**Kick-off: corded, tracked pool cleaning robot**

Private owners and small hotels want a pool cleaned without standing over it. We need a tracked robot that scrubs and vacuums floor, walls and waterline, on tile, painted concrete and liner. It is a middle-priced product: buyers compare prices, but expect years of use. Plan for 30,000 a year.

**Work**
- Pools to 12 × 6 m and 5 m deep. The supply stands 3 m back from the middle of a long side.
- Pump 17 m³/h and travel at 12 m/min or more.
- Hold back dirt of 0.15 mm and up, and at least 2.5 litres of it.
- The owner empties it from above, without tools, and can trim its path to the pool's shape by hand.

**Limits**
- Put away, with its cable hung up, it fits a floor space of 500 × 500 mm. Dry mass is at most 12 kg.
- It runs from our existing poolside supply: 24 V DC, 180 W.
- IP68 at 5 m. People may touch it, so a 12 mm test finger must not reach the pump's impeller.
- Lifted out full of water, with a jerk, it takes 250 N. Owners will also haul it in by its cable, with up to 150 N.

**Environment**
Chlorinated or salted water, sand, leaves, and strong sun on the poolside.

**Service**
Dealers renew whatever wears, with hand tools.

**Making**
We assemble and test in house. Our suppliers cover sheet metal, die casting, turning and milling, forging, injection and blow moulding, thermoforming, extrusion, rubber, foam, wire forming and electronics, and we buy motors, seals and bearings from catalogues.

Please come back with a layout, the main choices argued in numbers, and an honest list of what still needs testing.

The designer's answer:

## Holding on to a wall

The pump's jet must press the robot on. 17 m³/h is 4.7 l/s. Through a top grille with 1,770 mm² open it leaves at 2.7 m/s, so the thrust is 4.7 × 2.7 ≈ 13 N. The weight under water must stay well below that.

Foam fills two floats on the handle, and four blocks of 70 × 46 × 41.5 mm fill the chassis's side rails. I estimate 7 N left under water, so the wall must give a friction of 7/13 ≈ 0.54. Without the side blocks (0.53 l, 5 N) it would be about 0.92, too much to ask of wet tile.

The floats also let the owner trim the path. Each end of the handle latches in four places, 26 mm apart, and each float slides 55 mm outward. Off-centre lift turns the robot on the wall.

## Getting drive to the tracks and brushes

Each track has its own motor, so the robot steers by speed. A 20-tooth pulley moves its track 2π × 33.8 = 212 mm a turn, so 12 m/min needs 57 rpm. A 50:1 gearmotor gives 70 rpm and 3 N m, which is 15 m/min and 3/0.0338 = 89 N a track. Climbing takes 7 N plus drag, so grip sets the limit. The rest is for scrubbing and jammed leaves.

The track runs over the pulley, under two rollers and round both end wheels, which turn the brushes. On the right, the pulley also drives a 21-tooth idler and a 9-tooth pinion. They turn a third brush, under the middle, at 20/9 = 2.2 times pulley speed.

| Choice | Taken | Rejected | What decides |
|---|---|---|---|
| Motor place | high in the middle | inside the brush tubes | the motor's flange is 60 mm square, the tube's bore 42 mm |
| Filters | two upright cartridges | one | one holds 1.6 l; 2.5 l is asked |
| Dry space | one box for three motors and board | three pods | each pod needs its own lid seal and a sealed lead to the board |
| Motor mounts | brass | glass-filled PP | 9.5 mm of PP above the pump motor has about 19 K/W, and 24 × 4 − 0.22 × 293 = 32 W must leave |

Fitting the rollers stretches the track by 1.5 %, to about 50 N, so its slack side stays taut up to 100 N of pull while new; the TPU's relaxation must be measured. At the motor's 6 N m peak the pull is 178 N and the slack side loosens. The guard then stands 2 mm from the lugs over the pulley. The track's teeth are 3 mm high, so they can't jump there.

The drive shaft's 8 mm hexagon sees 6,000/(0.189 × 8³) = 62 MPa at that peak, which is modest for stainless steel. A ball bearing carries the pulley's outer end and an acetal bushing the shaft between pulley and motor.

## Three shafts out of a dry box

The gearmotors lie back to back, with the pump motor hanging between their ends. At 5 m, 0.5 bar bears on the box. Its 3 mm floor, 74 mm wide inside, sees 0.5 × 0.05 × 74²/3² = 15 MPa. The side walls, 97 mm high, get outside ribs. The same pressure pushes the lid onto its cord, so twelve clips only have to squeeze that cord by a quarter and share the cable's pull.

Each shaft leaves through a brass carrier that centres motor and lip seal together and takes the motor's screws metal on metal.

## Dirt stops before the pump

Water enters two floor slots of 106 × 22 mm at 1 m/s, each through a rubber duckbill that shuts when the pump stops. Four mesh panels have 0.12 m² open, so the cloth sees only 39 mm/s. The covers' lips and the chassis's corner shelves close the gaps round the filters. The cartridges lift out under two hinged covers.

## Lifting and hauling

The lift goes from handle to two 14 mm pins, then to the side housings and four hollow pegs in the chassis. At 125 N a side and a lever of 8.75 mm, a pin sees 5 MPa, and the hexagon that keys it to the arm, taken alone, 125 × 8.75/57 = 19 MPa. With the handle in an end notch, the nearer peg carries 125 × 81/84 = 121 N in 38 mm², 3.2 MPa.

The cable is held by a toothed clamp on a braced arm of the pump shroud, so the plug carries no pull.

## Materials and processes at 30,000 a year

Moulding wins for nearly every plastic piece: a thermoformed shell can't bring posts, bosses and bores in one go. It asks for even walls (mostly 2.5 mm, 3 mm in the chassis and motor box) and draft. The idler's long bore therefore tapers with its post.

| Pieces | Material | Process |
|---|---|---|
| Chassis, brush tubes, filter frames, shroud | ABS | injection moulding |
| Housings, covers, side plates, handle, float shells | ASA, for the sun | injection moulding |
| Track and brush guards | clear PC, so that a jam shows | injection moulding |
| Pulleys, wheels, rollers, idler, latches, clips | acetal | injection moulding |
| Motor box and lid, impeller, filter panels | PP-GF30 | injection moulding, panels onto their mesh |
| Pinion | PBT-GF30 | injection moulding |
| Tracks; brush sleeves and bristles | TPU; TPE | injection moulding |
| Axle bushes | HDPE | injection moulding |
| Middle brush core | ABS | extruded profile, sawn |
| Seal carriers | brass CW617N | hot forging, turning, milling |
| Drive shafts | stainless 316 | turning, milling |
| Climbing rings, side floats | foam | cut |
| Float cores | foam | steam-moulded beads |

## Bought parts, current and leads

Motors, lip seals, bearings, O-rings, plug, socket and swivel are bought. The pump takes 4 A and each drive 1.3 A: 6.6 A of the supply's 7.5 A. A stalled drive may need 2.75 A, and two of them beside the full pump would take 4 + 2 × 2.75 = 9.5 A. So the board holds the pump to 4 A, even as it starts, and each drive to 1.7 A: 4 + 2 × 1.7 = 7.4 A, before tolerances. If a drive reaches that limit, the board first turns the pump down to 1.9 A and only then allows each drive 2.75 A, again 7.4 A in all. It lowers the drives' limit before the pump speeds up again.

The four plugs on the board are all different and are reached from above. The cable floats, carries a swivel against twist, and is 18 m long. The farthest corner needs 3 + 8.5 + 5 = 16.5 m.

## Assembly and service

1. Build and close the motor unit, then add impeller, shroud and cable clamp.
2. Lower it into the chassis, push in bushings and shafts, and screw it down from below.
3. Add the middle brush, the end brushes, then the outlet cover and side housings.
4. Fit gear and pulleys, lay on the tracks, and push on the rollers.
5. Close with guards and side plates, then add handle, filters and covers.

Four screws free a side plate, and with it track, rollers and axle bushes.

## Verdicts

| Target | Result |
|---|---|
| 500 × 500 mm put away | met: 440 × 424 mm with the floats in; 534 mm wide with both out |
| 12 kg | not shown: 10 kg is the design weight; the pieces must be added up |
| 17 m³/h | to be tested: 51 mm of blade pitch at 2,800 rpm gives 24 m³/h without slip, so 71 % must remain |
| 12 m/min | not shown: 15 at a full 24 V; the cable's cores must be sized to leave 57 rpm |
| Walls and waterline | to be tested on all three surfaces |
| 0.15 mm dirt | to be tested with fine sand; the mesh is 0.10 mm |
| 2.5 l of dirt | met: 3.1 l |
| Emptying and path trim by hand | met, without tools; the trim's effect is to be tested |
| Pool reach | met: 18 m against 16.5 m |
| 24 V, 180 W | met running, at 158 W; not shown at the board's limits, before and after the pump is turned down for a stalled drive: 7.4 × 24 = 178 W leaves 1 % for tolerance, so they must be calibrated or set lower |
| IP68 at 5 m | to be tested |
| Test finger | missed at the intake, to be tested at the grille: the grille's 9 mm slots lie 40 mm above the impeller. At the intake the blades start 5 mm above the bars, and 16 bars would leave gaps of nearly 11 mm, through which the finger's tapered tip might touch them. So 28 bars and the shroud's four legs leave less than 5 mm, which stops the tip after about 3 mm. But the bars hang free at their lower ends, where a push may spread them: 10 N on two gives 5 × 20.5/1.9 = 54 MPa, more than ABS bears, so a ring must join these ends. They may also cost some flow: the water passes them at about 1.7 m/s |
| 250 N lift | to be tested; the handle's corners aren't covered by the sums above and must be worked out first |
| 150 N on the cable | to be tested; estimate 25 MPa in the clamp's arm; the lid clips' share is still to be calculated |
| Hand-tool service | met for tracks, rollers and axle bushes; to be tested for the brush sleeves, bearings and seals, which are pressed on or in; missed for the roller and idler posts, which sand wears too: they are part of the chassis and need renewable sleeves |
| Middle price | not costed; tools and bought parts must be priced |
| Pool water and sun | missed: CW617N loses its zinc there, so the carriers need a resistant brass such as CW602N; the latch springs need 316 steel instead of 301; the clear PC and the acetal latches need UV-stabilised grades |
| Years of use | not shown: ask the makers for the lives of motors and seals |

Weak spots that stay open: little friction in reserve on slippery walls, which calls for more foam or a narrower grille; plain bearings that sand will wear, hence the renewable axle bushes; open chassis arms, at an estimated 16 MPa with a track stalled; and 0.46 kg of brass that the foam has to carry.

design.py (build123d, millimetres) builds the pieces and their assembly, and ends with product, the parts list, where each made piece names the folder of its shop programs. Its other words: bodies: what moves as one, the first standing still; joins: how the copies of a body hold; joints: a tree, each at 0 in the pose drawn; stops: copies that meet at the end of a range; couples: gears, screws, belts and cables; rolls: how it runs on the floor; springs: their two ends; cables: drawn only; order: each copy with the way it comes from, and how far; show: about six seconds of the product at work; along: threaded on before the wire is fixed; limbs: a latch, tab or flap that bends as part of its piece; yearly: how many are made in a year; spec: the ratings, loads, sizes and flows of such a product; drives: what moves each axis. Part 1 of 3:

FILE: design.py
"""Corded, tracked pool cleaner. x runs along the brushes, the front is toward -y."""
from functools import cache
from math import acos, atan2, cos, degrees, dist, hypot, pi, radians, sin, sqrt, tan

from build123d import *


DRAFT, WALL, SEAM, PLAY = 0.6, 2.5, 0.3, 0.3
PILOT = {2.9: 2.3, 3.5: 2.7, 4.2: 3.3}  # cored holes for thread-forming screws
CLEAR = {2.9: 3.2, 3.5: 3.9, 4.2: 4.6}
BOSS = {2.9: 6.5, 3.5: 7.5, 4.2: 9}
HEAD_ROOM = 8.8

# Running gear
AXLE_Y, AXLE_Z, PULLEY_Z = 178, 41, 127
ROLLER_Y, ROLLER_Z, ROLLER_R, ROLLER_X, POST_D = 68, 117, 26.5, (158.5, 186.7), 30
MODULE, PRESSURE_ANGLE, ADDENDUM, DEDENDUM, BACKLASH = 3, 25, 0.8, 1.1, 0.3  # stub teeth
PULLEY_TEETH, IDLER_TEETH, PINION_TEETH = 20, 21, 9
TIP_R = MODULE * (PULLEY_TEETH / 2 + ADDENDUM)
IDLER_Z = PULLEY_Z - MODULE * (PULLEY_TEETH + IDLER_TEETH) / 2
ACTIVE_Z = IDLER_Z - MODULE * (IDLER_TEETH + PINION_TEETH) / 2
TRACK_X, BAND, TRACK_TOOTH, TRACK_TEETH = (163, 184), 2.8, 3, 96
TRACK_BITE, END_BITE = (4, 1.5), 1.4  # the track is drawn at its free length: rollers (y, z) and end wheels stretch it by these, 1.5 %, to about 50 N
LUG = AXLE_Z - TIP_R - BAND
FLANGE_R, FLANGE_X, GEAR_X, STUB_D, STUB_END = 34.5, (184.5, 187), 156, 14, 198
BEARING_BORE, BEARING_D, BEARING_X = 15, 28, (180, 187)  # 6902
SHAFT_D, SHAFT_X, INNER_HEX, OUTER_HEX, HEX_LENGTH = 11.9, (131.8, 177.3), 8, 10, 14
BUSH_D, BUSH_X, IDLER_POST_D, IDLER_POST_X = 16, (146.2, 160), 12, 180
BUSH_KEY, LOCK_COLLAR_R = (1.5, 156), 7
AXLE_BUSH_R, AXLE_BUSH_X, AXLE_COLLAR_R = 9.4, (185.3, 196.5), 11.2

# Brushes
BRUSH_R, SLEEVE_R, SLEEVE_X, RING_X, FIN_ROWS, FIN_SLIT, FIN_PHASE = AXLE_Z, 26.5, (10, 149), (90, 118), 14, 1.2, 10
FIN_R = BRUSH_R + 0.9  # fins and bristles reach past the tracks, and bend on the floor
RING_BORE_R, SLEEVE_STRETCH = SLEEVE_R - 1.9, 0.5
TUBE_X, TUBE_R, TUBE_WALL, SKIRT_X = (9, 162.5), 23.3, 2.2, 152
CENTRE_R, CENTRE_HALF, CENTRE_PIN_D, CENTRE_SCREW = 32, 3.5, 12, (10, 119)
GUARD_HALF, GUARD_R, GUARD_ARC, GUARD_SCREW = 153, 45.4, (78, 128), (80, 137)
CORE_HALF, CORE_R, CORE_SQUARE, JOURNAL_D, BLOCK_X, BLOCK_SCREW_Y = 135, 14, 12, 16, (139, 151), 24
STRIP_FOOT, STRIP_NECK, BRISTLE_PITCH, CORE_TURN = (7, 8.3, 10.6), 2.6, 7, 30

# Chassis
TUB_X, TUB_Y, NICHE_X, NICHE_Y, CORNER_Y = 155, 131, 138, 108, 118
FLOOR_Z, LEDGE_Z, TUB_TOP, TUB_WALL = 15, 75, 172, 3
CHANNEL_Y, CHANNEL_Z = 40, 46
RAIL_Y, RAIL_TOP, RAIL_X, ARM_X = (42, 120), 68, 194, (188, 191)
RAIL_MID, SIDE_FLOAT_X = (sum(RAIL_Y) / 2 - 0.2, (FLOOR_Z + RAIL_TOP) / 2), (TUB_X + 0.5, 197)
INLET, INLET_SIZE, DRAIN, DRAIN_R = (45, -89), (106, 22), (-62, -85), 20
HOUSING_SCREW, HOUSING_SEAT_X, HOUSING_PEG, PEG_D = (113, 156), 147, (42, 163), 8
GUIDE_TOP, GUIDE_FLARE = 66, (5.5, 10)

# Side plates and pulley guards
PLATE_X, PLATE_SHOULDER_X, EAR_X, PLATE_SCREW, PLATE_SEAT_X = (190, 205), 195, 197, (136, 42), 198.5
PLATE_RIM = [(217, 10, 28), (217, 65.5, 28), (39, 89, 36), (37, 164, 36)]
PLATE_FACE = [(203, 26, 6), (203, 52, 22), (21, 74, 50), (17, 141, 14)]
PLATE_EAR = [(83, 72), (83, 146.5, 14), (30, 114), (30, 72)]
TAB_Y, TAB_WIDTH, SPIGOT_X = (36.5, 110.5), 10, 183.5
LOBE_R, SIDE_LOBE_R, LOBE_FOOT_Z, LOBE_LIP = 47, 33.5, 91, 2.5  # the track's lugs pass under the guard's foot

# Body: at each x, the arch from the crown down to the brow (y, z), and how far its normal leans along x
ARCHES = {
    0: ([(0, 245), (45, 244), (88, 240), (135, 216), (167, 177), (191, 140)], 0),
    37: ([(0, 245), (45, 244), (88, 239.5), (135, 215.5), (166.5, 176.5), (190, 139)], -0.15),
    55: ([(0, 254), (45, 252), (91, 245), (138, 218), (167, 177), (189, 138.5)], -0.15),
    90: ([(0, 251), (44, 249), (89, 241), (135, 214), (164, 174), (185, 135.5)], 0.1),
    124: ([(0, 245), (43, 243.5), (86, 236), (129, 208), (158, 168), (179, 130)], 0.4),
    145: ([(0, 233), (41, 232), (78, 222), (115, 191), (141, 154), (160, 119)], 0.7),
    161: ([(0, 209), (36, 206), (68, 198), (102, 167), (123, 136), (138, 108)], 0.85),
}
BROW, HOUSING_X, COVER_X, TOP_Z, CROWN_R = (5, 3), (55.6, 158.2), 160.3, 257, 500
HINGE_Y, HINGE_Z, TIP_ROUND, HINGE_PIN, HINGE_FLATS, HINGE_X, COVER_OPENS = 140, 83, 6.5, 6, 4, 123.7, 32.5
KEYHOLE_WAY, COVER_UNHOOKS = 45, 12  # the pins leave their keyholes only with the cover this far open
LAP, LAP_FOOT_Z, LIP_Z = 6, 111, (91.1, 93.1)
COVER_SEAM = [(44.5, 275), (44.5, 241.5, 4), (60, 234, 12), (61, 163, 10), (100, 162, 25), (134, 109, 6)]
LATTICE_FOOT, LATTICE_SLOPE, LATTICE_DEPTH, CELL, CELL_RIB = (149.5, 91), 1.27, 10, (17, 8), 1.8
SCOOP_X, SCOOP_Y, SCOOP_Z, LATCH_HALF, LATCH_END, LATCH_SCREW = 36, 60, 243, 29, 87, (18, 118, 211)
LEAF, CATCH_Y, CATCH_Z, CATCH_DEPTH, CATCH_UNDERCUT, HOOK_RAMP = 3, 56.6, 236, 3, 15, 45
REST_TOP = [(62, 250), (52, 250.6)]
GRILLE_RINGS, GRILLE_SPOKES, DUCT_D = [(6.5, 15.5), (17.3, 22.3), (24.1, 28.5)], 6, 62
CABLE_X, CABLE_D, BOOT_NECK_R, BOOT_FLAT, OUTLET_SCREW_X, OUTLET_SEAT_Z = 59, 15, 10, 9, -55, 238

# Handle and its brackets; the handle's heights are above its pivot
PIVOT_Y, PIVOT_Z, PIN_D, SHOULDER_X, HANDLE_LEAN = 39, 206, 14, 166.5, 2
PIN_HEAD_D, PIN_HEAD_X, PIN_NOSE_D, PIN_HEX, PIN_SOCKET, PIVOT_SEAT_X = 18, (153, 156.5), 10.5, 10.5, (8.4, 11), 191.5
FRICTION_D, FRICTION_BORE, FRICTION_SQUEEZE = 22, 13.4, 0.9
BRACKET_X, BRACKET_Y, BRACKET_Z, BUTTON_Y, BUTTON_Z, COMB_DROP = 159, 57, (192, 234), 17, (226, 237), 7
FRICTION_LENGTH = SHOULDER_X - BRACKET_X + FRICTION_SQUEEZE
COMB_X, COMB_TOP, COMB_SCREW, SPRING_X, SPRING_Z = (143, 145.5, 155.3), 203.7, (42, 183), 150.8, (176.5, 193)
SPRING_D, SPRING_WIRE, COMB_HALF, TOOTH_TOP, CASE_HALF, CASE_TOP = 7, 0.6, 27.3, 207.4, 48.7, 215.6
ARM_IN_X, ARM_SEAM_X, ARM_HALF, CAP_X, CAP_STEP_X, CAP_SCREW_Z = 175, 188, 18.5, 210, 200, 163
CRADLE = [(0, 166.7), (17, 167.2, 6), (19, 176.5, 3), (78, 227.5, 20), (50, 255.5)]
GRIP = [(0, 167.6), (17.5, 168.2, 8), (19.5, 204, 13), (0, 206)]
GRIP_ROOM = [(0, 169.9), (14.3, 170.2, 6.5), (17.3, 201.8, 11), (0, 203.8)]
CRADLE_X, CRADLE_SWEEP, HORN_TIP = 61, 0.115, (57.75, 247.75)
FLOAT = [(13.5, 184, 15), (66, 229, 13), (47.5, 247.5, 30), (27, 250.6), (24.5, 252), (0, 256, 90)]
FLOAT_X, FLOAT_SEAM_X, FLOAT_TRAVEL, FLOAT_WIDEST, FLOAT_CATCH = (72, 212), 178, 55, 229.7, (164, 14)
FLOAT_HOOK_Z, FOAM_X = 251.4, (FLOAT_X[0] + 3, FLOAT_SEAM_X - 3.5, FLOAT_X[1] - 2.5)
BRAKE_X, BRAKE_Z, BRAKE_D, BRAKE_BORE = 177, 175.7, 18, 4.4

# Motor unit
BOX_X, BOX_Y, BOX_Z, BOX_WALL, RIM, RIM_THICK, LID_THICK = 140, 40, (62, 162), 3, 9, 5.5, 3.5
BOX_SCREW, BOX_RIBS = (105, 27), (-94, -76, -58, -22, 0, 22, 58, 76, 94)
CORD, CORD_OUT, CORD_GROOVE = 3.5, 1.5, (4.6, 2.6)
CLIP_X, CLIP_Y, CLIP_HALF, BEAD, BEAD_Y = (-112, -40, 40, 112), (-17, 17), 14, 0.9, 45.6
MOTOR_FACE_X, MOTOR_HALF, OUTPUT_D, OUTPUT_X = 134.5, 30, 14, 145.5
MOTOR_PILOT, MOTOR_CIRCLE, MOTOR_CLEAR, SEAL_D, SEAL_WIDTH = (25, 2), 40, 4.5, 24, 7  # all three motors have this face; seals to DIN 3760
PORT_D, CARRIER_D, CARRIER_FLAT, CARRIER_NOSE_D, CARRIER_Z = 52, 58, 26.8, SEAL_D + 4, (7, 9.5, 15.5)
CARRIER_GROOVE_D, CARRIER_GROOVE_Z = 48.9, (3.2, 5.85)  # for an O-ring 48 x 2
PUMP_D, PUMP_LENGTH, PUMP_SHAFT_D = 63, 84, 8
WASHER = (4.9, 8.6, 1)  # bonded seal for M4
IMPELLER_R, IMPELLER_Z, BLADES, BLADE_SWEEP, SHROUD_Z, LEG, LEG_Z = 30.5, (197, 213), 3, 84, (192, 224), 28, 180
SOCKET_THREAD, SOCKET_BORE, SOCKET_TOP, SOCKET_KEY = 32, 22, 186, (1.5, 8.5, 15)
NUT_FLATS = 41  # M32 x 1.5 gland nuts
CLAMP_Z, CLAMP_SCREW, CLAMP_EAR, CLAMP_TEETH, CLAMP_BITE, GUARD_BARS = 229, 14, 3.5, (-5.5, 1.8), 2, 32
BOARD_SIZE, BOARD_HOLES, BOARD_Z, BOARD_THICK = (110, 66), (50, 28), 74, 1.6
# The red pin of each plug and the step to its black one: in the corners of the well between the gearmotors. JST VH 3 and 2 poles, XH 2 and 3 poles
PLUGS = {"supply": (29, 26.5, 3.96), "pump": (29, -26.5, 3.96), "left": (-33.25, -26.5, 2.5), "right": (-29.5, 26.5, -5)}
LID_TOP = BOX_Z[1] + LID_THICK
PUMP_FACE_Z = BOX_Z[1]
SEAL_Z = MOTOR_PILOT[1] + 0.2

# Filters
FILTER_HALF, FILTER_DEPTH, FILTER_Z, PANEL_THICK, PANEL_DEEP, MESH_THICK = 122, 21, (31, 205), 3, 7, 0.5
PEG_X, PEG, LOOP_Z, LOOP_HALF, LOOP_REACH, FILTER_GRIP = 70, (3.5, 4, 4.9), (207.5, 209.5), 8, 33, (19, 8, 17)
PANEL_LIP, STIRRUP_Z, FILTER_KEY = 7, (26.5, 30.3), (1.5, 4.5, 150)
VALVE_WALL, VALVE_FLANGE, HOLD_DOWN = 1, 1.5, (90, 97)
FILTER_MID, PANEL_HALF = sum(FILTER_Z) / 2, (FILTER_Z[1] - FILTER_Z[0]) / 2

# On the cable
BOOT_LEAN, BOOT_TURN, BOOT_KNEE, BOOT_LENGTH, BOOT_SLOT, BOOT_PITCH = 24, 27, 10, 38, 2.8, 6.2
SWIVEL_AT, SWIVEL_HEADING, SWIVEL_D, SWIVEL_LENGTH, TAIL_D = (-346, -32), -69, 42, 148, 10
BALL_PEG = (-5, 15.5, 9)
BALL_AT, BALL_HEADING, BALL_D, BALL_LENGTH = (-262, -284), -90, 52, 54


# ---------------------------------------------------------------- sketches and drafted features
def slope(length, draft=DRAFT):
    return abs(length) * tan(radians(draft))


def polar(r, angle, centre=(0, 0)):
    return centre[0] + r * cos(radians(angle)), centre[1] + r * sin(radians(angle))


def box(u0, u1, v0, v1, r=0):
    return [(u0, v0, r), (u1, v0, r), (u1, v1, r), (u0, v1, r)]


def centred(u, v, half_u, half_v, r=0):
    return box(u - half_u, u + half_u, v - half_v, v + half_v, r)


def flipped(corners, side=-1):
    return [(side * u, *rest) for u, *rest in corners]


def symmetric(half):
    return [*half, *flipped([c for c in half if c[0]])[::-1]]


def four(u, v):
    return [(u, v), (-u, v), (-u, -v), (u, -v)]


def hexagon(flats):
    return [polar(flats / sqrt(3), 60 * k) for k in range(6)]


def contour(corners, grow=0):
    """Lines and arcs round corners (u, v, radius), set out by grow."""
    points = [Vector(*c[:2]) for c in corners]
    turn = 1 if sum(a.cross(b).Z for a, b in zip(points, points[1:] + points[:1])) > 0 else -1
    bends = []
    for k, corner in enumerate(corners):
        into, out = (points[k] - points[k - 1]).normalized(), (points[(k + 1) % len(points)] - points[k]).normalized()
        normals = Vector(into.Y + out.Y, -into.X - out.X) * turn
        point = points[k] + normals * (grow / (1 + into.dot(out)))
        if len(corner) < 3 or not corner[2]:
            bends.append([point])
            continue
        r = max(corner[2] + (grow if into.cross(out).Z * turn > 0 else -grow), 0.25)
        half = acos(into.dot(out)) / 2
        bends.append([point - into * r * tan(half), point + (out - into).normalized() * r * (1 / cos(half) - 1), point + out * r * tan(half)])
    runs = [run for a, b in zip(bends, bends[1:] + bends[:1]) for run in (a, [a[-1], b[0]]) if len(run) > 1]
    return [[(p.X, p.Y) for p in run] for run in runs]


def wraps(circles, grow=0):
    """Centre, radius, first angle and sweep of a band on each circle (u, v, r); it leaves those with r < 0 outside."""
    leave = [degrees(atan2(b[1] - a[1], b[0] - a[0]) - acos((a[2] - b[2]) / dist(a[:2], b[:2]))) for a, b in zip(circles, circles[1:] + circles[:1])]
    return [(c[:2], c[2] + grow, leave[k - 1], (leave[k] - leave[k - 1]) % 360 - 360 * (c[2] < 0)) for k, c in enumerate(circles)]


def band(circles, grow=0):
    arcs = [[polar(r, first + sweep * t, centre) for t in (0, 0.5, 1)] for centre, r, first, sweep in wraps(circles, grow)]
    return [run for a, b in zip(arcs, arcs[1:] + arcs[:1]) for run in (a, [a[-1], b[0]])]


def sector(r0, r1, first, last, rib):
    """A window between two radii and two spokes of that width."""
    inner, outer = ([polar(r, a) for a in (first + degrees(rib / 2 / r), (first + last) / 2, last - degrees(rib / 2 / r))] for r in (r0, r1))
    return [outer, [outer[2], inner[2]], inner[::-1], [inner[0], outer[0]]]


def teeth(count, thin=0):
    """Involute teeth, one of them on the u axis, each face set in by thin."""
    pitch_r = MODULE * count / 2
    base_r, root_r, tip_r = pitch_r * cos(radians(PRESSURE_ANGLE)), pitch_r - DEDENDUM * MODULE - thin, pitch_r + ADDENDUM * MODULE - thin
    involute = lambda r: tan(acos(base_r / r)) - acos(base_r / r)
    half = lambda r: degrees((pi * MODULE / 4 - BACKLASH / 2 - thin) / pitch_r + involute(pitch_r) - involute(max(r, base_r)))
    radii, runs = (max(base_r, root_r + 0.6), pitch_r, tip_r), []
    for k in range(count):
        a = 360 * k / count
        up, down = ([polar(r, a + side * half(r)) for r in radii] for side in (-1, 1))
        foot = half(root_r) + degrees(0.3 / root_r)
        start, end, following = (polar(root_r, a + b) for b in (-foot, foot, 360 / count - foot))
        runs += [[start, up[0]], up, [up[2], polar(tip_r, a), down[2]], down[::-1], [down[0], end], [end, following]]
    return runs


def point(axis, u, v, w):
    return Vector({"x": (w, u, v), "y": (u, w, v), "z": (u, v, w)}[axis])


def lofted(axis, *levels):
    """A solid along an axis, ruled between outlines: each level is (outline, place on the axis)."""
    edge = lambda run: Edge.make_line(*run) if len(run) == 2 else Edge.make_three_point_arc(*run)
    rings = [[[point(axis, *p, w) for p in run] for run in outline] for outline, w in levels]
    faces = [Face(Wire([edge(run) for run in ring])) for ring in (rings[0], rings[-1])]
    for lower, upper in zip(rings, rings[1:]):
        for a, b in zip(lower, upper):
            if len(a) == 2 and abs((a[1] - a[0]).cross(b[0] - a[0]).normalized().dot(b[1] - a[0])) < 1e-8:
                faces.append(Face(Wire.make_polygon([*a, *b[::-1]])))
            else:
                faces.append(Shell.make_loft([Wire([edge(a)]), Wire([edge(b)])], ruled=True).face())
    return Solid(Shell(faces))


def stepped(axis, corners, *levels):
    """One outline, set out by a size at each level: (grow, place on the axis)."""
    return lofted(axis, *[(contour(corners, grow), w) for grow, w in levels])


def pad(axis, corners, root, tip, draft=DRAFT, grow=0):
    """An extrusion that narrows from root to tip."""
    return stepped(axis, corners, (grow, root), (grow - slope(tip - root, draft), tip))


def slab(axis, corners, root, tip, grow=0):
    return pad(axis, corners, root, tip, 0, grow)


def barrel(axis, corners, start, parting, end, draft=DRAFT, grow=0):
    """An extrusion that narrows both ways from its parting line."""
    return stepped(axis, corners, (grow - slope(start - parting, draft), start), (grow, parting), (grow - slope(end - parting, draft), end))


def turned(profile, axis="z", at=(0, 0)):
    """A profile of (radius, place on the axis), revolved."""
    face = Face(Wire.make_polygon([point(axis, at[0] + r, at[1], w) for r, w in profile]))
    return Solid.revolve(face, 360, Axis(point(axis, *at, 0), point(axis, 0, 0, 1)))


def peg(axis, at, d, root, tip, draft=DRAFT, chamfer=0):
    """A boss or core pin that narrows from root to tip."""
    r, back = d / 2 - slope(tip - root, draft), chamfer if root > tip else -chamfer
    end = [(r, tip + back), (r - chamfer, tip)] if chamfer else [(r, tip)]
    return turned([(0, root), (d / 2, root), *end, (0, tip)], axis, at)


def hole(axis, at, d, start, end):
    return peg(axis, at, d, start, end, 0)


def ring(inner_r, outer_r, root, tip, axis="z", at=(0, 0), draft=DRAFT):
    s = slope(tip - root, draft)
    return turned([(inner_r, root), (outer_r, root), (outer_r - s, tip), (inner_r + s, tip)], axis, at)


def pilot(axis, at, screw, mouth, floor):
    """The cored hole of a thread-forming screw, with its lead-in."""
    r, way = PILOT[screw] / 2 + 0.05, 1 if floor > mouth else -1
    return turned([(0, mouth), (r + 0.4, mouth), (r, mouth + 0.5 * way), (r - slope(floor - mouth, 0.52), floor), (0, floor)], axis, at)


def around(solid, count, first=0):
    return [solid.rotate(Axis.Z, first + 360 * k / count) for k in range(count)]


def pair(*solids):
    """Features and their copies half a turn about z."""
    return [copy for solid in solids for copy in around(solid, 2)]


def handed(*solids, plane=Plane.YZ):
    return [copy for solid in solids for copy in (solid, solid.mirror(plane))]


def common(first, *others):
    for other in others:
        first = Compound(first.intersect(other).solids())
    return first


def join(*features):
    add(list(features), clean=False)


def cut(*features):
    add(list(features), clean=False, mode=Mode.SUBTRACT)


def trim(feature):
    add(feature, mode=Mode.INTERSECT)


ORIGIN = (0, 0)


# ---------------------------------------------------------------- the body's skin
def arch(x, inset, brow):
    points, lean = ARCHES[abs(x)]
    full = [Vector(0, y, z) for y, z in flipped(points[:0:-1]) + points]
    ways = [(full[min(k + 1, len(full) - 1)] - full[max(k - 1, 0)]).normalized() for k in range(len(full))]
    across = Vector(x - inset * lean * (1 if x > 0 else -1), 0, 0)
    crown = [p + across + Vector(0, w.Z, -w.Y) * inset * sqrt(1 - lean**2) for p, w in zip(full, ways)]
    y, z = crown[-1].Y, crown[-1].Z
    skirt = [(y + BROW[0], z - BROW[1]), (y + BROW[0] + 8, 60 - inset)] if brow else [(y + 8, 60 - inset)]
    lower = [crown[-1], *[across + Vector(0, y, z) for y, z in skirt + flipped(skirt)[::-1]], crown[0]]
    return Wire([Edge.make_spline(crown, parameters=list(range(len(crown)))), *[Edge.make_line(a, b) for a, b in zip(lower, lower[1:])]])


@cache
def skin(inset=0, brow=True, whole=True):
    """The body that covers and housings are cut from: latch channel, its flanks, crown and shoulders, with creases between."""
    right = [(37, 55), (55, 90, 124), (124, 145, 161)]
    spans = [*[tuple(-x for x in span[::-1]) for span in right[::-1]], (-37, 0, 37), *right] if whole else right
    faces = [f for span in spans for f in Solid.make_loft([arch(x, inset, brow) for x in span]).faces() if f.bounding_box(optimal=False).size.X > 1]
    return Solid(Shell([*faces, Face(arch(spans[0][0], inset, brow)), Face(arch(spans[-1][-1], inset, brow))]))


def cover_sides(inset=0):
    return slab("z", symmetric([(COVER_X - inset, 0), (COVER_X - inset - slope(240), 240)]), 40, 290)


def lattice_y(z):
    return LATTICE_FOOT[0] + (z - LATTICE_FOOT[1]) * LATTICE_SLOPE


def above_lattice(back):
    return slab("x", [(0, 70), (lattice_y(70) - back, 70), (lattice_y(170) - back, 170), (260, 290), (0, 290)], -170, 170)


def cover_outline(grow=0):
    tip_y = HINGE_Y - TIP_ROUND
    tip_z = HINGE_Z - TIP_ROUND / tan(atan2(LATTICE_SLOPE, 1) / 2)
    corners = [*COVER_SEAM, (tip_y, tip_z, TIP_ROUND), (tip_y + 80 * LATTICE_SLOPE, tip_z + 80), (235, 275)]
    edge, side = HOUSING_X[0] + 0.2, grow + slope(170 - HOUSING_X[0]) - SEAM  # it follows the housings' draft
    return stepped("x", corners, (side, -170), (grow, -edge), (grow, edge), (side, 170))


def latch_window(grow=0):
    corners = [(HOUSING_X[0] + 18, 30), (SCOOP_X, SCOOP_Y), (LATCH_HALF + 0.7, SCOOP_Y), (LATCH_HALF + 0.3, LATCH_END + 0.5, 8)]
    return slab("z", symmetric(corners), 228, 280, grow)


def lattice_cells():
    """Four staggered rows of scale-shaped pockets under the brow, which follow its edge."""
    stations = [(x, LATTICE_FOOT[1] + (points[-1][0] + BROW[0] + 1 - LATTICE_FOOT[0]) / LATTICE_SLOPE - CELL_RIB) for x, (points, _) in ARCHES.items()]
    edge = lambda x: next(z0 + (z1 - z0) * (abs(x) - x0) / (x1 - x0) for (x0, z0), (x1, z1) in zip(stations, stations[1:]) if abs(x) <= x1)
    floor, cells = above_lattice(LATTICE_DEPTH - 3.5), []
    for row in range(4):
        z0 = LATTICE_FOOT[1] + WALL + row * CELL[1]
        top = lambda x: min(z0 + CELL[1] - CELL_RIB, edge(x))
        for column in range(9):
            x0 = (column - row % 2 / 2) * CELL[0] + CELL_RIB / 2
            x1 = x0 + CELL[0] - CELL_RIB
            while x1 > x0 and top(x1) < z0 + 2:
                x1 -= 1
            if x1 > x0 + 4:
                r0, r1 = (min(top(x) - z0 - 1.2, (x1 - x0) / 3) for x in (x0, x1))
                corners = [(x0, z0, r0), (x1, z0, r1), (x1, top(x1), 0.6), (x0, top(x0), 0.6)]
                cell = pad("y", corners, lattice_y(z0 + CELL[1]), lattice_y(z0) - LATTICE_DEPTH).cut(floor)
                cells += handed(cell) if x0 > 0 else [cell]
    return cells


def cover_lip():
    """Closes the gap to the chassis and its corner shelves, so that the pump draws through the filters."""
    housing, edge = HOUSING_X[1] - WALL, HINGE_Y - TIP_ROUND + 0.1
    plan = symmetric([(NICHE_X - 9.9, TUB_Y, 6), (NICHE_X, CORNER_Y + 0.5), (housing - 0.35, CORNER_Y + 0.5), (housing - 0.15, edge), (housing + 1.6, edge), (housing + 1.6, HINGE_Y + 4)])
    return common(slab("z", plan, 80, 100), pad("y", box(-160, 160, *LIP_Z), HINGE_Y + 4, CORNER_Y))


def across_hinge(way, half, start, end):
    """A strip through the hinge's axis, at that angle above the horizontal."""
    return [polar(side, way + 90, polar(along, way, (HINGE_Y, HINGE_Z))) for along, side in ((start, -half), (end, -half), (end, half), (start, half))]


def cover_room(inset):
    return common(skin(inset), cover_sides(inset), above_lattice(LATTICE_DEPTH - (WALL - inset)))


@cache
def make_filter_cover():
    foot_y, foot_z = LATTICE_FOOT
    (screw_x, seat_y, screw_z), (rib_x, rib_y) = LATCH_SCREW, HOLD_DOWN
    under = slab("x", [(120, 60), (120, foot_z - 0.5), (foot_y, foot_z), (lattice_y(160), 160), (260, 60)], -170, 170)
    lug = [(HINGE_Y - 5.5, HINGE_Z - 5.5, 5.4), (HINGE_Y + 5.5, HINGE_Z - 5.5, 5.4), (foot_y - 4, foot_z + 1.5), (HINGE_Y + 3, foot_z + 1.5), (HINGE_Y - 5.5, HINGE_Z + 5, 3)]
    pin = common(peg("x", (HINGE_Y, HINGE_Z), HINGE_PIN, HINGE_X + 1, HINGE_X - 5, 0, 0.4), slab("x", across_hinge(KEYHOLE_WAY + COVER_UNHOOKS, HINGE_FLATS / 2, -5, 5), 100, 140))
    with BuildPart() as cover:
        join(common(skin(), cover_sides(), cover_outline(-SEAM)))
        cut(common(under, cover_sides(WALL)))
        cut(cover_room(WALL))
        cut(latch_window(SEAM))
        cut(*lattice_cells())
        join(cover_lip())
        join(*handed(common(pad("y", box(rib_x - 1.1, rib_x + 1.1, FILTER_Z[1] - 0.1, 260), 147, rib_y), skin(WALL / 2))))  # ribs hold the filter on its inlet
        join(*handed(slab("x", lug, HINGE_X + PLAY, HINGE_X + PLAY + 3), pin))  # hinge pins with flats
        join(*handed(common(peg("y", (screw_x, screw_z), BOSS[3.5] + 0.5, 150, seat_y), skin(WALL / 2))))
        cut(*handed(pilot("y", (screw_x, screw_z), 3.5, seat_y, seat_y + 15)))
    return cover.part


def catch_y(z):
    """The catch's holding face leans, so that a pull draws the hook in."""
    return CATCH_Y + slope(z - CATCH_Z, CATCH_UNDERCUT)


@cache
def make_cover_latch():
    """A dished push pad with a hook, on a leaf that springs it up."""
    screw_x, seat_y, screw_z = LATCH_SCREW
    root, shank, tip = SCOOP_Y + 2, CATCH_Z - PLAY, CATCH_Z + CATCH_DEPTH
    crest = (catch_y(tip) - PLAY - 0.8, tip)
    nose = polar(-13, HOOK_RAMP, crest)
    heel = polar(WALL, HOOK_RAMP - 90, nose)
    hook = [(heel[0] + (shank - 3 - heel[1]) / tan(radians(HOOK_RAMP)), shank - 3), (*heel, 0.8), (*nose, 0.8), crest, (catch_y(tip) - PLAY, tip), (CATCH_Y - PLAY, shank), (root, shank)]
    profile = [(root, 242.5), (LATCH_END - 7, 240, 8), (LATCH_END - 3, 242.5, 1), (LATCH_END, 241.5, 1), (LATCH_END, 235, 2), (seat_y, 221.5, 5), (seat_y, screw_z - 5),
               (seat_y - LEAF, screw_z - 5), (seat_y - LEAF, 219.6, 3), (LATCH_END - 3, 233.1, 3), (LATCH_END - 3.5, 237.5, 1.5), (root + 3, 239.5, 1.5), (root + 3, shank - 3, 1.5), *hook]
    plan = [(LATCH_HALF - 1, 45), (LATCH_HALF + 1, root), (LATCH_HALF, LATCH_END - 8), (LATCH_HALF - 0.8, LATCH_END - 4), (LATCH_HALF - 5, LATCH_END - 0.5), (LATCH_HALF - 5.2, 125)]
    with BuildPart() as latch:
        join(barrel("x", profile, -LATCH_HALF, 0, LATCH_HALF), *handed(pad("z", box(LATCH_HALF - 3, LATCH_HALF - 0.2, root + 0.6, LATCH_END - 2), 239.6, 242.2, 5)))
        trim(slab("z", symmetric(plan), 190, 250))
        cut(*handed(hole("y", (screw_x, screw_z), CLEAR[3.5], seat_y - 5, seat_y + 1)))
    return latch.part


def crown(inset=0):
    dome = Solid.make_sphere(CROWN_R - inset, Plane((0, 0, TOP_Z - CROWN_R), x_dir=(0, 0, -1), z_dir=(1, 0, 0)))
    scoop = lofted("z", (contour(box(-SCOOP_X + 3, SCOOP_X - 3, 43, 90, 6), inset / 3), SCOOP_Z - inset), (contour(box(-66, 66, 28, 100, 12), inset * 1.8), TOP_Z + 2))
    bulge = turned([(0, 235), (52 - 1.3 * inset, 235), (29.5 - 1.3 * inset, TOP_Z + 5), (0, TOP_Z + 5)]).rotate(Axis.Z, 10)
    return common(slab("z", centred(0, 0, 80, 80), 200, 270), dome).cut(*pair(scoop.cut(bulge)))


@cache
def make_outlet_cover():
    half = [(SCOOP_X, -SCOOP_Y), (HOUSING_X[0], -COVER_SEAM[0][0]), (HOUSING_X[0], COVER_SEAM[0][0]), (SCOOP_X, SCOOP_Y)]
    screw, inside, under = (OUTLET_SCREW_X, 0), crown(WALL / 2), SCOOP_Z - WALL
    catch = [(CATCH_Y, CATCH_Z), (CATCH_Y + 0.6, CATCH_Z), (SCOOP_Y - 0.4, CATCH_Z + 2.4), (SCOOP_Y - 0.3, under + 1), (catch_y(under + 1), under + 1)]
    with BuildPart() as cover:
        join(pad("z", symmetric(half), 235, 260, grow=-0.1), peg("z", (-CABLE_X, 0), 2 * BOOT_NECK_R - 0.3, 235, 260))
        trim(crown())
        cut(crown(WALL))
        join(common(ring(DUCT_D / 2 - WALL, DUCT_D / 2, TOP_Z, SHROUD_Z[1] - 5), inside), common(peg("z", screw, 13, TOP_Z, OUTLET_SEAT_Z), inside))  # duct
        join(*pair(slab("x", catch, -LATCH_HALF, LATCH_HALF)))  # catches
        for k, (r0, r1) in enumerate(GRILLE_RINGS):
            window = sector(r0, r1, 0, 360 / GRILLE_SPOKES, 1.8)
            cut(*around(lofted("z", (window, TOP_Z - 5), (window, TOP_Z + 1)), GRILLE_SPOKES, 30 * (k != 1)))
        cut(peg("z", ORIGIN, 3, TOP_Z + 0.1, TOP_Z - 0.5, 30))
        cut(peg("z", screw, HEAD_ROOM, TOP_Z, OUTLET_SEAT_Z + WALL), hole("z", screw, CLEAR[3.5], 230, 250), slab("z", centred(CABLE_X, 0, BOOT_FLAT, BOOT_NECK_R), 240, 260))
    return cover.part


def lobes():
    """The circles that the pulley guard runs round, with a small one in each valley."""
    span, valley = hypot(ROLLER_Y, PULLEY_Z - ROLLER_Z), 4
    a, b = LOBE_R + valley + 0.1, SIDE_LOBE_R + valley + 0.1
    angle = degrees(acos((a * a + span * span - b * b) / (2 * a * span)) - atan2(PULLEY_Z - ROLLER_Z, ROLLER_Y))
    right = [(ROLLER_Y + SIDE_LOBE_R - 8, 58, 8), (ROLLER_Y, ROLLER_Z, SIDE_LOBE_R), (*polar(a, angle, (0, PULLEY_Z)), -valley)]
    return [*right, (0, PULLEY_Z, LOBE_R), *flipped(right)[::-1]]


def bracket(inset=0):
    corners = symmetric([(BRACKET_Y - 2, BRACKET_Z[0], 10), (BRACKET_Y, BRACKET_Z[1], 13)])
    return pad("x", corners, BRACKET_X - inset, 126, -DRAFT, -inset)


def housing_body(inset=0):
    return common(skin(inset, False, False), slab("x", box(-200, 200, 40, 280), 50, HOUSING_X[1] - inset)).fuse(bracket(inset))


def housing_outline(grow=0):
    foot = (HINGE_Y - TIP_ROUND, RAIL_TOP + 1, 2)
    return pad("x", symmetric([foot, *COVER_SEAM[::-1]]), HOUSING_X[0] + 0.2, 170, grow=grow + 0.3)


def housing_lap():
    """The step that lies under the covers' edges."""
    return common(housing_outline(LAP), pad("x", box(-200, 200, LAP_FOOT_Z, 290), 170, 50))


def filter_ways():
    """Where the lap is cut back for the filters to pass."""
    return handed(pad("x", box(-INLET[1] - FILTER_DEPTH - PANEL_DEEP - 1.5, 90, 215, 270), 50, FILTER_HALF + 1.5), plane=Plane.XZ)


def button_pocket():
    return pad("x", box(-BUTTON_Y, BUTTON_Y, BUTTON_Z[0], 250, 1), COMB_X[0] - 0.4, 165, -DRAFT, 0.4)


def latch_case():
    """Walls round the latch; the keeper shuts them, so that the pump draws no water through the slot."""
    root, face, clear = BRACKET_X - 2, COMB_X[0] - PLAY, COMB_X[1] + 0.4
    floor = BUTTON_Z[0] - COMB_DROP - 0.4
    walls = pad("x", box(-CASE_HALF - 2.3, CASE_HALF + 2.3, SPRING_Z[0] - 1.9, floor), root, face)
    inside = pad("x", box(-CASE_HALF, CASE_HALF, SPRING_Z[0], CASE_TOP), root + 0.5, face - 1, -DRAFT)
    notches = [pad("x", outline, clear, face - 1, -DRAFT) for outline in (box(-BUTTON_Y - 0.5, BUTTON_Y + 0.5, 210, 225), box(-CASE_HALF - 0.3, CASE_HALF + 0.3, 170, 180))]
    cheek = common(pad("x", box(BUTTON_Y + 0.7, BUTTON_Y + 2.7, floor - 1, 236), root, face), bracket(1))
    seat = pad("x", box(SPRING_D / 2 + 0.4, SPRING_D / 2 + 2.2, SPRING_Z[0] - 1, SPRING_Z[0] + 4), root, clear + 0.3)
    return walls.cut(inside, *notches), *handed(cheek, seat, plane=Plane.XZ)


@cache
def make_side_housing():
    inner_x, slot_r, pocket_x = HOUSING_X[1] - WALL, PIN_D / 2 + PLAY, BRACKET_X - 7
    ribs = [pad("x", box(BUTTON_Y + 6.5 + 6.4 * k, BUTTON_Y + 11.1 + 6.4 * k, PIVOT_Z + 12.5, BRACKET_Z[1]), BRACKET_X + 1, pocket_x) for k in range(5)]
    face = pad("x", symmetric([(BRACKET_Y - 2, BRACKET_Z[0], 10), (BRACKET_Y, BRACKET_Z[1], 13)]), BRACKET_X + 2, 140, grow=-WALL - 0.3)
    foot = box(ROLLER_Y, ROLLER_Y + SIDE_LOBE_R + LOBE_LIP + PLAY, LOBE_FOOT_Z - PLAY, LOBE_FOOT_Z + WALL + PLAY)
    with BuildPart() as housing:
        join(housing_body(), pad("x", box(-BUTTON_Y - 4, BUTTON_Y + 4, 229, BUTTON_Z[1] + 0.5, 2), 128, BRACKET_X - 0.2))
        cut(housing_body(WALL).cut(pad("x", box(-200, 200, LAP_FOOT_Z, 290), 170, 50).cut(housing_outline(-WALL - PLAY))), housing_body(2 * WALL))
        trim(housing_outline().fuse(common(housing_lap().cut(*filter_ways()), housing_body(WALL + 0.2))))
        join(*handed(common(peg("x", HOUSING_SCREW, 13.5, inner_x - 0.4, HOUSING_SEAT_X), housing_body(WALL + 0.5)), plane=Plane.XZ))  # the covers hide these screws
        cut(*handed(peg("x", HOUSING_SCREW, HEAD_ROOM, inner_x, HOUSING_SEAT_X + WALL), hole("x", HOUSING_SCREW, CLEAR[4.2], HOUSING_SEAT_X, inner_x), plane=Plane.XZ))
        join(common(lofted("x", (band(lobes(), 2.4), inner_x + 0.5), (band(lobes(), 2.3), TUB_X)), slab("x", box(-110, 110, LIP_Z[0], 190), 150, 160)))  # this bead seals on the chassis
        join(*handed(common(pad("x", box(BUTTON_Y + 4.3, 60, PIVOT_Z + 10, 240), BRACKET_X - 1, pocket_x - WALL), bracket(1)), plane=Plane.XZ))
        join(*latch_case())
        join(*handed(ring(PEG_D / 2 - 2, PEG_D / 2, inner_x + 0.5, TUB_X - TUB_WALL - 0.5, "x", HOUSING_PEG), plane=Plane.XZ))  # the chassis hangs on these pegs
        cut(*handed(*[common(rib, face) for rib in ribs], plane=Plane.XZ))
        cut(button_pocket())
        cut(slab("x", centred(0, PIVOT_Z, PIVOT_Y + slot_r, slot_r, slot_r - 0.1), 150, 165))
        cut(*[slab("x", centred(y, 179.2, 3, 2.3), 150, 165) for y in (-22, 22)])
        cut(lofted("x", (band(lobes(), PLAY), 150), (band(lobes(), PLAY), 165)), *handed(slab("x", foot, 150, 165), plane=Plane.XZ))
        cut(hole("z", (CABLE_X, 0), 2 * BOOT_NECK_R, 240, 270), slab("z", centred(CABLE_X - 10, 0, 10, BOOT_NECK_R), 240, 270))
        join(*handed(peg("x", COMB_SCREW, BOSS[2.9], inner_x + 0.5, COMB_X[0] - PLAY), plane=Plane.XZ))
        cut(*handed(pilot("x", COMB_SCREW, 2.9, COMB_X[0] - PLAY, inner_x + 0.3), plane=Plane.XZ))
    return housing.part


def comb_hollows(grow=0):
    flank = [(7.6, COMB_TOP - 9.1), (7.6, COMB_TOP - 7.7), (4.3, COMB_TOP - 4.9), (2.4, COMB_TOP - 1.6)]
    end = [*[(PIVOT_Y * 2 / 3 - y, z) for y, z in flank], (COMB_HALF - 1.6, flank[3][1]), (COMB_HALF - 1.6, flank[0][1])]
    return [pad("x", outline, COMB_X[0], COMB_X[2] - 1.8 + grow, grow=grow) for outline in (symmetric(flank), end, flipped(end))]


def button_hollow(grow=0):
    return pad("x", box(-BUTTON_Y, BUTTON_Y, *BUTTON_Z, 3), COMB_X[0], COMB_X[2] - 1.5 + grow, grow=grow - 2.2)


@cache
def make_pivot_latch():
    """Button and comb on one plate. Its teeth reach past the middle of the pin's nose; pressed down, they free it."""
    back, front, comb = COMB_X
    screw_y, screw_z = COMB_SCREW
    slot_r, notches, wing, spring_r = BOSS[2.9] / 2 + 0.2, (-PIVOT_Y / 3, PIVOT_Y / 3), PIVOT_Z - PIN_HEAD_D / 2 - 0.5, SPRING_D / 2 + PLAY
    gap = PIN_NOSE_D / 2 + PLAY
    last, seat = PIVOT_Y - gap, PIVOT_Z - gap
    plate = symmetric([(CASE_HALF - 0.4, SPRING_Z[0] - 0.6, 2), (CASE_HALF - 0.4, wing, 2), (last + 0.2, wing), (last + 0.2, TOOTH_TOP + 0.5), (BUTTON_Y + 0.1, TOOTH_TOP + 0.5), (BUTTON_Y + 0.1, BUTTON_Z[1] + 0.1, 2)])
    fork = symmetric([(gap + 2.4, seat - 2.4, gap + 2), (gap + 2.4, TOOTH_TOP), (gap, TOOTH_TOP, 0.6), (gap, seat, gap - 0.4)])
    end_tooth = [(COMB_HALF - 1, wing + 1), (last, wing + 1), (last, TOOTH_TOP, 0.6), (last - 2.6, TOOTH_TOP), (last - 2.6, wing + 3.4), (COMB_HALF - 1, wing + 3.4)]
    lip = box(0.2 - BUTTON_Y, BUTTON_Y - 0.2, BUTTON_Z[0] + COMB_DROP, BUTTON_Z[1] - 0.2, 1.8)
    with BuildPart() as latch:
        join(slab("x", plate, back, front), pad("x", box(-COMB_HALF, COMB_HALF, SPRING_Z[1], COMB_TOP), front, comb), pad("x", box(-BUTTON_Y, BUTTON_Y, *BUTTON_Z, 2), front, comb + 0.8))
        join(stepped("x", lip, (0, comb + 0.8), (-0.05, BRACKET_X + 0.5), (-1, BRACKET_X + 1.5)))  # below this lip the button sinks behind the bracket's face
        cut(*[peg("x", (y, PIVOT_Z), PIN_HEAD_D + 1.2, front, comb + 1, -DRAFT) for y in notches])
        cut(button_hollow(), *comb_hollows())
        join(*handed(pad("x", [(y + notches[1], *rest) for y, *rest in fork], front, PIN_HEAD_X[0] - 0.6), pad("x", end_tooth, front, PIN_HEAD_X[0] - 0.6), plane=Plane.XZ))
        join(*[pad("x", centred(y, SPRING_Z[1] - 1.5, 0.9, 2.5), front, comb - 0.7) for y in (-spring_r - 1.1, spring_r + 1.1)])
        cut(*[slab("x", box(y - slot_r, y + slot_r, screw_z - slot_r, screw_z + COMB_DROP + slot_r, slot_r - 0.1), back - 1, front + 1) for y in (-screw_y, screw_y)])
        cut(slab("x", box(-spring_r, spring_r, 170, SPRING_Z[1] + 0.2), back - 1, front))
    return latch.part


@cache
def make_latch_keeper():
    face = COMB_X[0] - PLAY
    with BuildPart() as keeper:
        join(slab("x", box(-CASE_HALF - 2.3, CASE_HALF + 2.3, SPRING_Z[0] - 3, CASE_TOP + 3, 2), face - WALL, face))
        join(pad("x", box(-1, 1, SPRING_Z[0] + PLAY, SPRING_Z[1] - COMB_DROP - PLAY), face, SPRING_X - SPRING_D / 2 - PLAY))  # keeps the spring in its seat
        cut(*handed(hole("x", COMB_SCREW, CLEAR[2.9], face - 3, face), plane=Plane.XZ))
    return keeper.part


@cache
def make_latch_spring():
    with BuildPart() as spring:
        join(ring(SPRING_D / 2 - SPRING_WIRE, SPRING_D / 2, 0, SPRING_Z[1] - SPRING_Z[0], draft=0))
    return spring.part


# ---------------------------------------------------------------- side plates and clear guards
def plate_body(inset=0):
    rim, face, start = symmetric(PLATE_RIM), symmetric(PLATE_FACE), PLATE_X[0] - inset
    main = lofted("x", (contour(rim, -inset), start), (contour(rim, -inset - 0.1), PLATE_SHOULDER_X - inset / 3), (contour(face, -inset / 3), PLATE_X[1] - inset))
    ear = stepped("x", PLATE_EAR, (-inset, start), (-inset - 0.1, EAR_X - 1.5 - inset / 2), (-1.5 - inset / 2, EAR_X - inset * 1.01))
    return main.fuse(*handed(ear, plane=Plane.XZ))

@cache
def make_side_plate():
    inner_x, roller = PLATE_X[1] - WALL + 0.5, (ROLLER_Y, ROLLER_Z)
    both = lambda *features: handed(*features, plane=Plane.XZ)
    spigot = turned([(0, inner_x), (9.4, inner_x), (9.2, BEARING_X[1]), (BEARING_BORE / 2 + 0.02, BEARING_X[1]), (BEARING_BORE / 2 + 0.02, BEARING_X[0] + 0.9), (BEARING_BORE / 2 - 0.6, BEARING_X[0] + 0.3), (0, BEARING_X[0] + 0.3)], "x", (0, PULLEY_Z))
    with BuildPart() as plate:
        join(plate_body())
        cut(plate_body(WALL))
        join(spigot, *both(peg("x", roller, 13.5, EAR_X - 1, SPIGOT_X, chamfer=0.5), peg("x", PLATE_SCREW, 13.5, inner_x, PLATE_SEAT_X)))
        join(*both(ring(AXLE_BUSH_R + 0.05, AXLE_BUSH_R + 2.2, inner_x, ARM_X[1] + 2, "x", (AXLE_Y, AXLE_Z))))  # shuts the axle's bush in
        join(*both(ring(7, 8.6, inner_x, SIDE_FLOAT_X[1] + 0.1, "x", RAIL_MID)))  # traps the side float
        join(ring(LOCK_COLLAR_R + PLAY, LOCK_COLLAR_R + 2.2, inner_x, IDLER_POST_X + WALL + 0.5, "x", (0, IDLER_Z)))  # steadies the idler's post
        join(ring(2.6, 5.2, inner_x, GEAR_X + WALL + 0.5, "x", (0, ACTIVE_Z)).cut(slab("x", centred(0, ACTIVE_Z, 8, 8), PLATE_X[0], 210).cut(plate_body(WALL / 2))))  # shuts the pinion in
        cut(peg("x", (0, PULLEY_Z), 11, BEARING_X[0], inner_x - 0.5))
        for at, seat, face in ((roller, SPIGOT_X, EAR_X), (PLATE_SCREW, PLATE_SEAT_X, PLATE_X[1])):
            r = HEAD_ROOM / 2
            cut(*both(turned([(0, 180), (CLEAR[4.2] / 2, 180), (CLEAR[4.2] / 2, seat + WALL), (r - 0.15, seat + WALL), (r, face - 1), (r + 1.1, face + 0.1), (0, face + 0.1)], "x", at)))
        cut(*both(*[pad("x", box(y - TAB_WIDTH / 2, y + TAB_WIDTH / 2, FLOOR_Z, FLOOR_Z + 2), 192, 204, -DRAFT, PLAY) for y in TAB_Y]))
        cut(*both(pad("x", box(AXLE_Y - 18, AXLE_Y + 19, 0, 15, 1), 189, 204, -DRAFT)))
    return plate.part


def guard_body(inset=0):
    start, face = TUB_X + 0.5 - inset, PLATE_X[0] - inset
    levels = [(0, start), (-0.35, 183 - inset / 8), (-1.3, 186.5 - inset * 0.4), (-3.6, 189 - inset * 0.8), (-6.5, face)]
    return lofted("x", *[(band(lobes(), grow - inset * share), x) for (grow, x), share in zip(levels, (1, 1, 0.8, 0.5, 0.2))])


def below_guard():
    return slab("y", [(150, 40), (150, LOBE_FOOT_Z + 0.4), (FLANGE_X[0] + 1, LOBE_FOOT_Z), (FLANGE_X[0] + 1, 80.1), (195, 80), (195, 40)], -130, 130)


@cache
def make_pulley_guard():
    side, inner_x = ROLLER_Y + SIDE_LOBE_R, PLATE_X[0] - WALL
    with BuildPart() as guard:
        join(guard_body(), *handed(pad("x", box(side - 4, side + LOBE_LIP, LOBE_FOOT_Z - 1, LOBE_FOOT_Z + WALL), TUB_X + 0.5, inner_x), plane=Plane.XZ))
        cut(guard_body(WALL))
        shoe = TIP_R + BAND + LUG + 2
        join(common(turned([(shoe, TUB_X + 0.5), (LOBE_R, TUB_X + 0.5), (LOBE_R, inner_x + 1), (shoe - PLAY, inner_x + 1)], "x", (0, PULLEY_Z)), guard_body(WALL / 2),
                    pad("x", box(-50, 50, PULLEY_Z + 22, 190), inner_x + 1, TUB_X)))  # here the wall is nearer to the lugs than the track's teeth are high
        cut(below_guard())
        cut(hole("x", (0, PULLEY_Z), 19, 186, 191), *handed(hole("x", (ROLLER_Y, ROLLER_Z), 13.7, 186, 191), plane=Plane.XZ))
    return guard.part


@cache
def make_brush_guard():
    """About the brush's axis."""
    section = symmetric([(GUARD_HALF - 2, GUARD_R - 2), (GUARD_HALF - 1.8, FLANGE_R + 1.5), (GUARD_HALF - 0.2, FLANGE_R + 1.5), (GUARD_HALF, GUARD_R)])
    face = Face(Wire.make_polygon([(x, r, 0) for x, r in section])).rotate(Axis.X, GUARD_ARC[0])
    y, z = polar(GUARD_R, GUARD_ARC[0])
    screw, seat = (GUARD_SCREW[0], GUARD_SCREW[1] - AXLE_Y), LEDGE_Z - AXLE_Z
    with BuildPart() as guard:
        join(Solid.revolve(face, GUARD_ARC[1] - GUARD_ARC[0], Axis.X))
        join(*[slab("x", [(y - back - 2, z - 0.6), (y - back, z - 0.6), (y - back - 0.2, z + 2), (y - back - 1.8, z + 2)], -GUARD_HALF + 0.3, GUARD_HALF - 0.3) for back in (-0.1, 4.3)])
        join(*handed(slab("z", box(screw[0] - 7, screw[0] + 7, screw[1] - 5, screw[1] + 15.3, 2), seat, seat + WALL)))
        cut(*handed(hole("z", screw, CLEAR[3.5], seat - 1, seat + 4)))
    return guard.part


# ---------------------------------------------------------------- handle and floats
def beyond_cradle_end(inset=0):
    reach = CRADLE_X + inset + 100 * CRADLE_SWEEP
    return slab("z", [(CRADLE_X + inset, 0), (reach, 100), (260, 100), (260, -100), (reach, -100)], 150, 300)


def arm_outline(top):
    return symmetric([(ARM_HALF, -ARM_HALF, ARM_HALF - 0.5), (ARM_HALF, top)])


def arm_body(inset=0):
    """The arm, which sweeps into the cradle's keel."""
    side = [(ARM_IN_X, -40), (ARM_IN_X, 170, 30), (120, 170), (120, 190), (220, 190), (220, -40)]
    edge, flat = ARM_HALF + 0.5 - inset * 0.6, 13 - inset / 3
    swept = stepped("y", side, *[(grow - inset, y) for grow, y in ((-4.5, -edge), (-0.4, -flat), (0, 0), (-0.4, flat), (-4.5, edge))])
    return common(swept, pad("x", arm_outline(176 + inset), ARM_SEAM_X + inset, 130, DRAFT if inset else 0, -inset))


def horn_opening(grow=0):
    y, z = HORN_TIP
    return symmetric([(y - 14 + grow, z - 14), (y + 20 + grow, z + 20), (y + 20 + grow, z + 30)])


def cradle_notch():
    y, z = HORN_TIP
    return pad("x", symmetric([(21, 224, 8), (y - 6, z - 4), (y + 11, z + 13)]), 75, 55)


@cache
def make_handle():
    y, z = HORN_TIP
    stop = (25, 205)
    lip = [(y + 0.35, z - 2.5), (y - 2.8, z - 5.65), (y - 4.2, z - 4.25), (y + 12, z + 12)]
    room = symmetric([(15.8, 168.6, 5), (17.5, 177.9, 5), (74.9, 227.4, 17.8), (y - 0.2, z - 3.05), *lip[1:]])
    flank = Vector(FLOAT[1][0] - FLOAT[0][0], FLOAT[1][1] - FLOAT[0][1]).normalized()
    outward, foot = Vector(flank.Y, -flank.X), Vector(*FLOAT[0][:2]) + flank * 28
    runner = [tuple(foot + flank * a + outward * b)[:2] for a, b in ((-1, 1.5), (1, 1.5), (1, 7.2), (-1, 7.2))]
    with BuildPart() as half:
        join(common(slab("x", symmetric(CRADLE), 50, ARM_SEAM_X), beyond_cradle_end()), slab("x", symmetric(GRIP), 0, 70), arm_body())
        join(peg("x", ORIGIN, FRICTION_D - 3, ARM_IN_X + 1, SHOULDER_X, 0, 0.8))
        cut(common(pad("x", room, ARM_SEAM_X, 55, 0.55), beyond_cradle_end(2.8)), pad("x", symmetric(GRIP_ROOM), 72, 0), arm_body(WALL))
        cut(cradle_notch(), slab("y", box(FLOAT_X[0], 118, 171, 192, 8), -50, 50).cut(slab("x", symmetric(CRADLE), 50, 130, -0.8)))
        cut(*handed(pad("x", [(y - 9, z - 2), (y - 5.2, z - 5.8), (y - 1.2, z - 1.8), (y - 5, z + 2)], ARM_SEAM_X, FLOAT_X[0] + 6, 0.55), plane=Plane.XZ))
        join(*handed(common(pad("x", runner, ARM_SEAM_X, 60, -0.55), beyond_cradle_end(1.5), slab("x", symmetric(CRADLE), 50, 200, -1)), plane=Plane.XZ))  # runners
        join(*handed(peg("x", stop, 4.5, CRADLE_X + 5, FLOAT_X[0] + 0.35), plane=Plane.XZ))
        join(common(peg("x", (0, CAP_SCREW_Z), BOSS[4.2], ARM_SEAM_X, 150, -DRAFT), arm_body(1)), peg("x", ORIGIN, 17, ARM_IN_X + 1, ARM_SEAM_X))
        cut(pilot("x", (0, CAP_SCREW_Z), 4.2, ARM_SEAM_X, 168.3), pad("x", hexagon(PIN_HEX + 0.2), SHOULDER_X, ARM_SEAM_X, -0.55))
    with BuildPart() as handle:
        join(*pair(half.part))
    return handle.part


def cap_body(inset=0):
    start, fork = ARM_SEAM_X - inset, [(ARM_HALF, 176, 8), *CRADLE[3:]]
    upper = lambda z, grow: contour(symmetric([(ARM_HALF, z, 6), *fork]), grow - inset)
    top = lofted("x", (upper(50, 0), start), (upper(55, -0.15), CAP_STEP_X - 4 - inset), (upper(66, -0.3), CAP_X - 4 - inset / 2), (upper(70, -4 + inset / 2), CAP_X - inset))
    leg = stepped("x", arm_outline(90), (-inset - 0.05, start), (-inset - 0.25, CAP_STEP_X - 4.5 - inset / 2), (-4.5 - inset / 2, CAP_STEP_X - inset))
    waist = lambda x: contour([(x - 5, -19.5 + inset / 2), (240, -19.5 + inset / 2), (240, 19.5 - inset / 2), (x - 5, 19.5 - inset / 2), (x, 14.5 - inset / 2), (x, -14.5 + inset / 2)])
    return top.cut(lofted("z", (waist(CAP_X - 4.6 - inset), 58), (waist(CAP_X + 0.4 - inset), 168))).fuse(leg)


def float_opening(grow=0):
    return pad("x", symmetric(FLOAT), ARM_SEAM_X - 4, CAP_X + 4, -DRAFT, grow + 0.2).fuse(pad("x", horn_opening(), ARM_SEAM_X - 4, CAP_X + 4, -DRAFT, grow))


@cache
def make_arm_cap():
    with BuildPart() as cap:
        join(cap_body())
        cut(float_opening(), cap_body(2.3).cut(float_opening(2)))
        flats, depth = PIN_SOCKET
        join(pad("x", hexagon(PIN_HEX), SHOULDER_X + PLAY, ARM_SEAM_X, -0.55), stepped("x", hexagon(flats), (0, SHOULDER_X + PLAY), (-slope(depth), SHOULDER_X - depth + 0.5), (-0.5, SHOULDER_X - depth)))  # keys arm and pin
        for at, seat, face in ((ORIGIN, PIVOT_SEAT_X, CAP_STEP_X), ((0, CAP_SCREW_Z), ARM_SEAM_X + WALL, CAP_X)):
            r = HEAD_ROOM / 2
            join(peg("x", at, 13.5, face - 1, ARM_SEAM_X))
            cut(turned([(0, 155), (CLEAR[4.2] / 2 - 0.1, 155), (CLEAR[4.2] / 2 - 0.1 + slope(seat - 155, 0.52), seat), (r - 0.2, seat), (r, face - 1), (r + 1.1, face + 0.1), (0, face + 0.1)], "x", at))
        join(peg("x", (0, BRAKE_Z), 5.2, CAP_X - 1, BRAKE_X + 1, chamfer=0.5))
    return cap.part


@cache
def make_float_brake():  # a rubber ring, squeezed between the float and the screw's boss; it also ends the float's travel
    with BuildPart() as brake:
        join(ring(BRAKE_BORE / 2, BRAKE_D / 2, 0, ARM_SEAM_X - BRAKE_X - 1, draft=0))
    return brake.part


@cache
def make_pivot_pin():
    """The head bears behind the slot, and its nose lies between the comb's teeth."""
    (x0, x1), (flats, depth), r, head, nose, tip = PIN_HEAD_X, PIN_SOCKET, PIN_D / 2, PIN_HEAD_D / 2, PIN_NOSE_D / 2, COMB_X[1] + 0.5
    floor = SHOULDER_X - depth - PLAY
    with BuildPart() as pin:
        join(turned([(0, tip), (nose - 0.6, tip), (nose - 0.06, tip + 0.6), (nose, x0), (head - 1.5, x0), (head - 0.05, x0 + 1.5), (head, x1), (r, x1), (r - 0.1, SHOULDER_X - 0.4), (r - 0.5, SHOULDER_X), (0, SHOULDER_X)]))
        cut(pad("z", hexagon(flats + 0.2), SHOULDER_X, floor), pilot("z", ORIGIN, 4.2, floor, tip))
    return pin.part


@cache
def make_friction_ring():
    """Squeezed between arm and bracket by the pivot's screw: about 300 N mm a side keep the handle up in air, and the floats overcome them."""
    with BuildPart() as washer:
        join(ring(FRICTION_BORE / 2, FRICTION_D / 2, 0, FRICTION_LENGTH, draft=0))
    return washer.part


def scoop(x, inset=0):
    """The finger hollow at a float's end."""
    return turned([(0, 243 - inset), (14 + inset / 2, 243 - inset), (19 + inset, 247 - inset / 2), (25 + inset, 260), (0, 260)], "z", (x, 0)).rotate(Axis((x, 0, 243), (0, 1, 0)), 1.5 if x > FLOAT_SEAM_X else -1.5)


def float_room(inset):
    return pad("x", symmetric(FLOAT), FLOAT_SEAM_X, FLOAT_X[0] + inset + 0.8, 0.55, -inset).cut(scoop(FLOAT_X[0], inset + 0.5))


@cache
def make_float_shell():
    start, lug = FLOAT_X[0], BRAKE_X - FLOAT_TRAVEL
    with BuildPart() as shell:
        join(slab("x", symmetric(FLOAT), start - 1, FLOAT_SEAM_X))
        trim(slab("y", [(start, FLOAT_WIDEST), (start + slope(50, 1), FLOAT_WIDEST + 50), (200, 279), (200, 179), (start + slope(50, 1), FLOAT_WIDEST - 50)], -80, 80))
        cut(scoop(start), float_room(1.8))
        join(pad("z", box(lug - 3, lug, -5, 5), FLOAT[0][1] + 1, BRAKE_Z - 1))
        cut(*[slab("z", centred(FLOAT_CATCH[0], y, 1.8, 3.3), 245, 260) for y in (-FLOAT_CATCH[1], FLOAT_CATCH[1])])
    return shell.part


def float_cap_room(inset):
    return pad("x", symmetric(FLOAT), FLOAT_SEAM_X - 20, FLOAT_X[1] - inset, grow=-inset - 1.2).cut(scoop(FLOAT_X[1], inset))
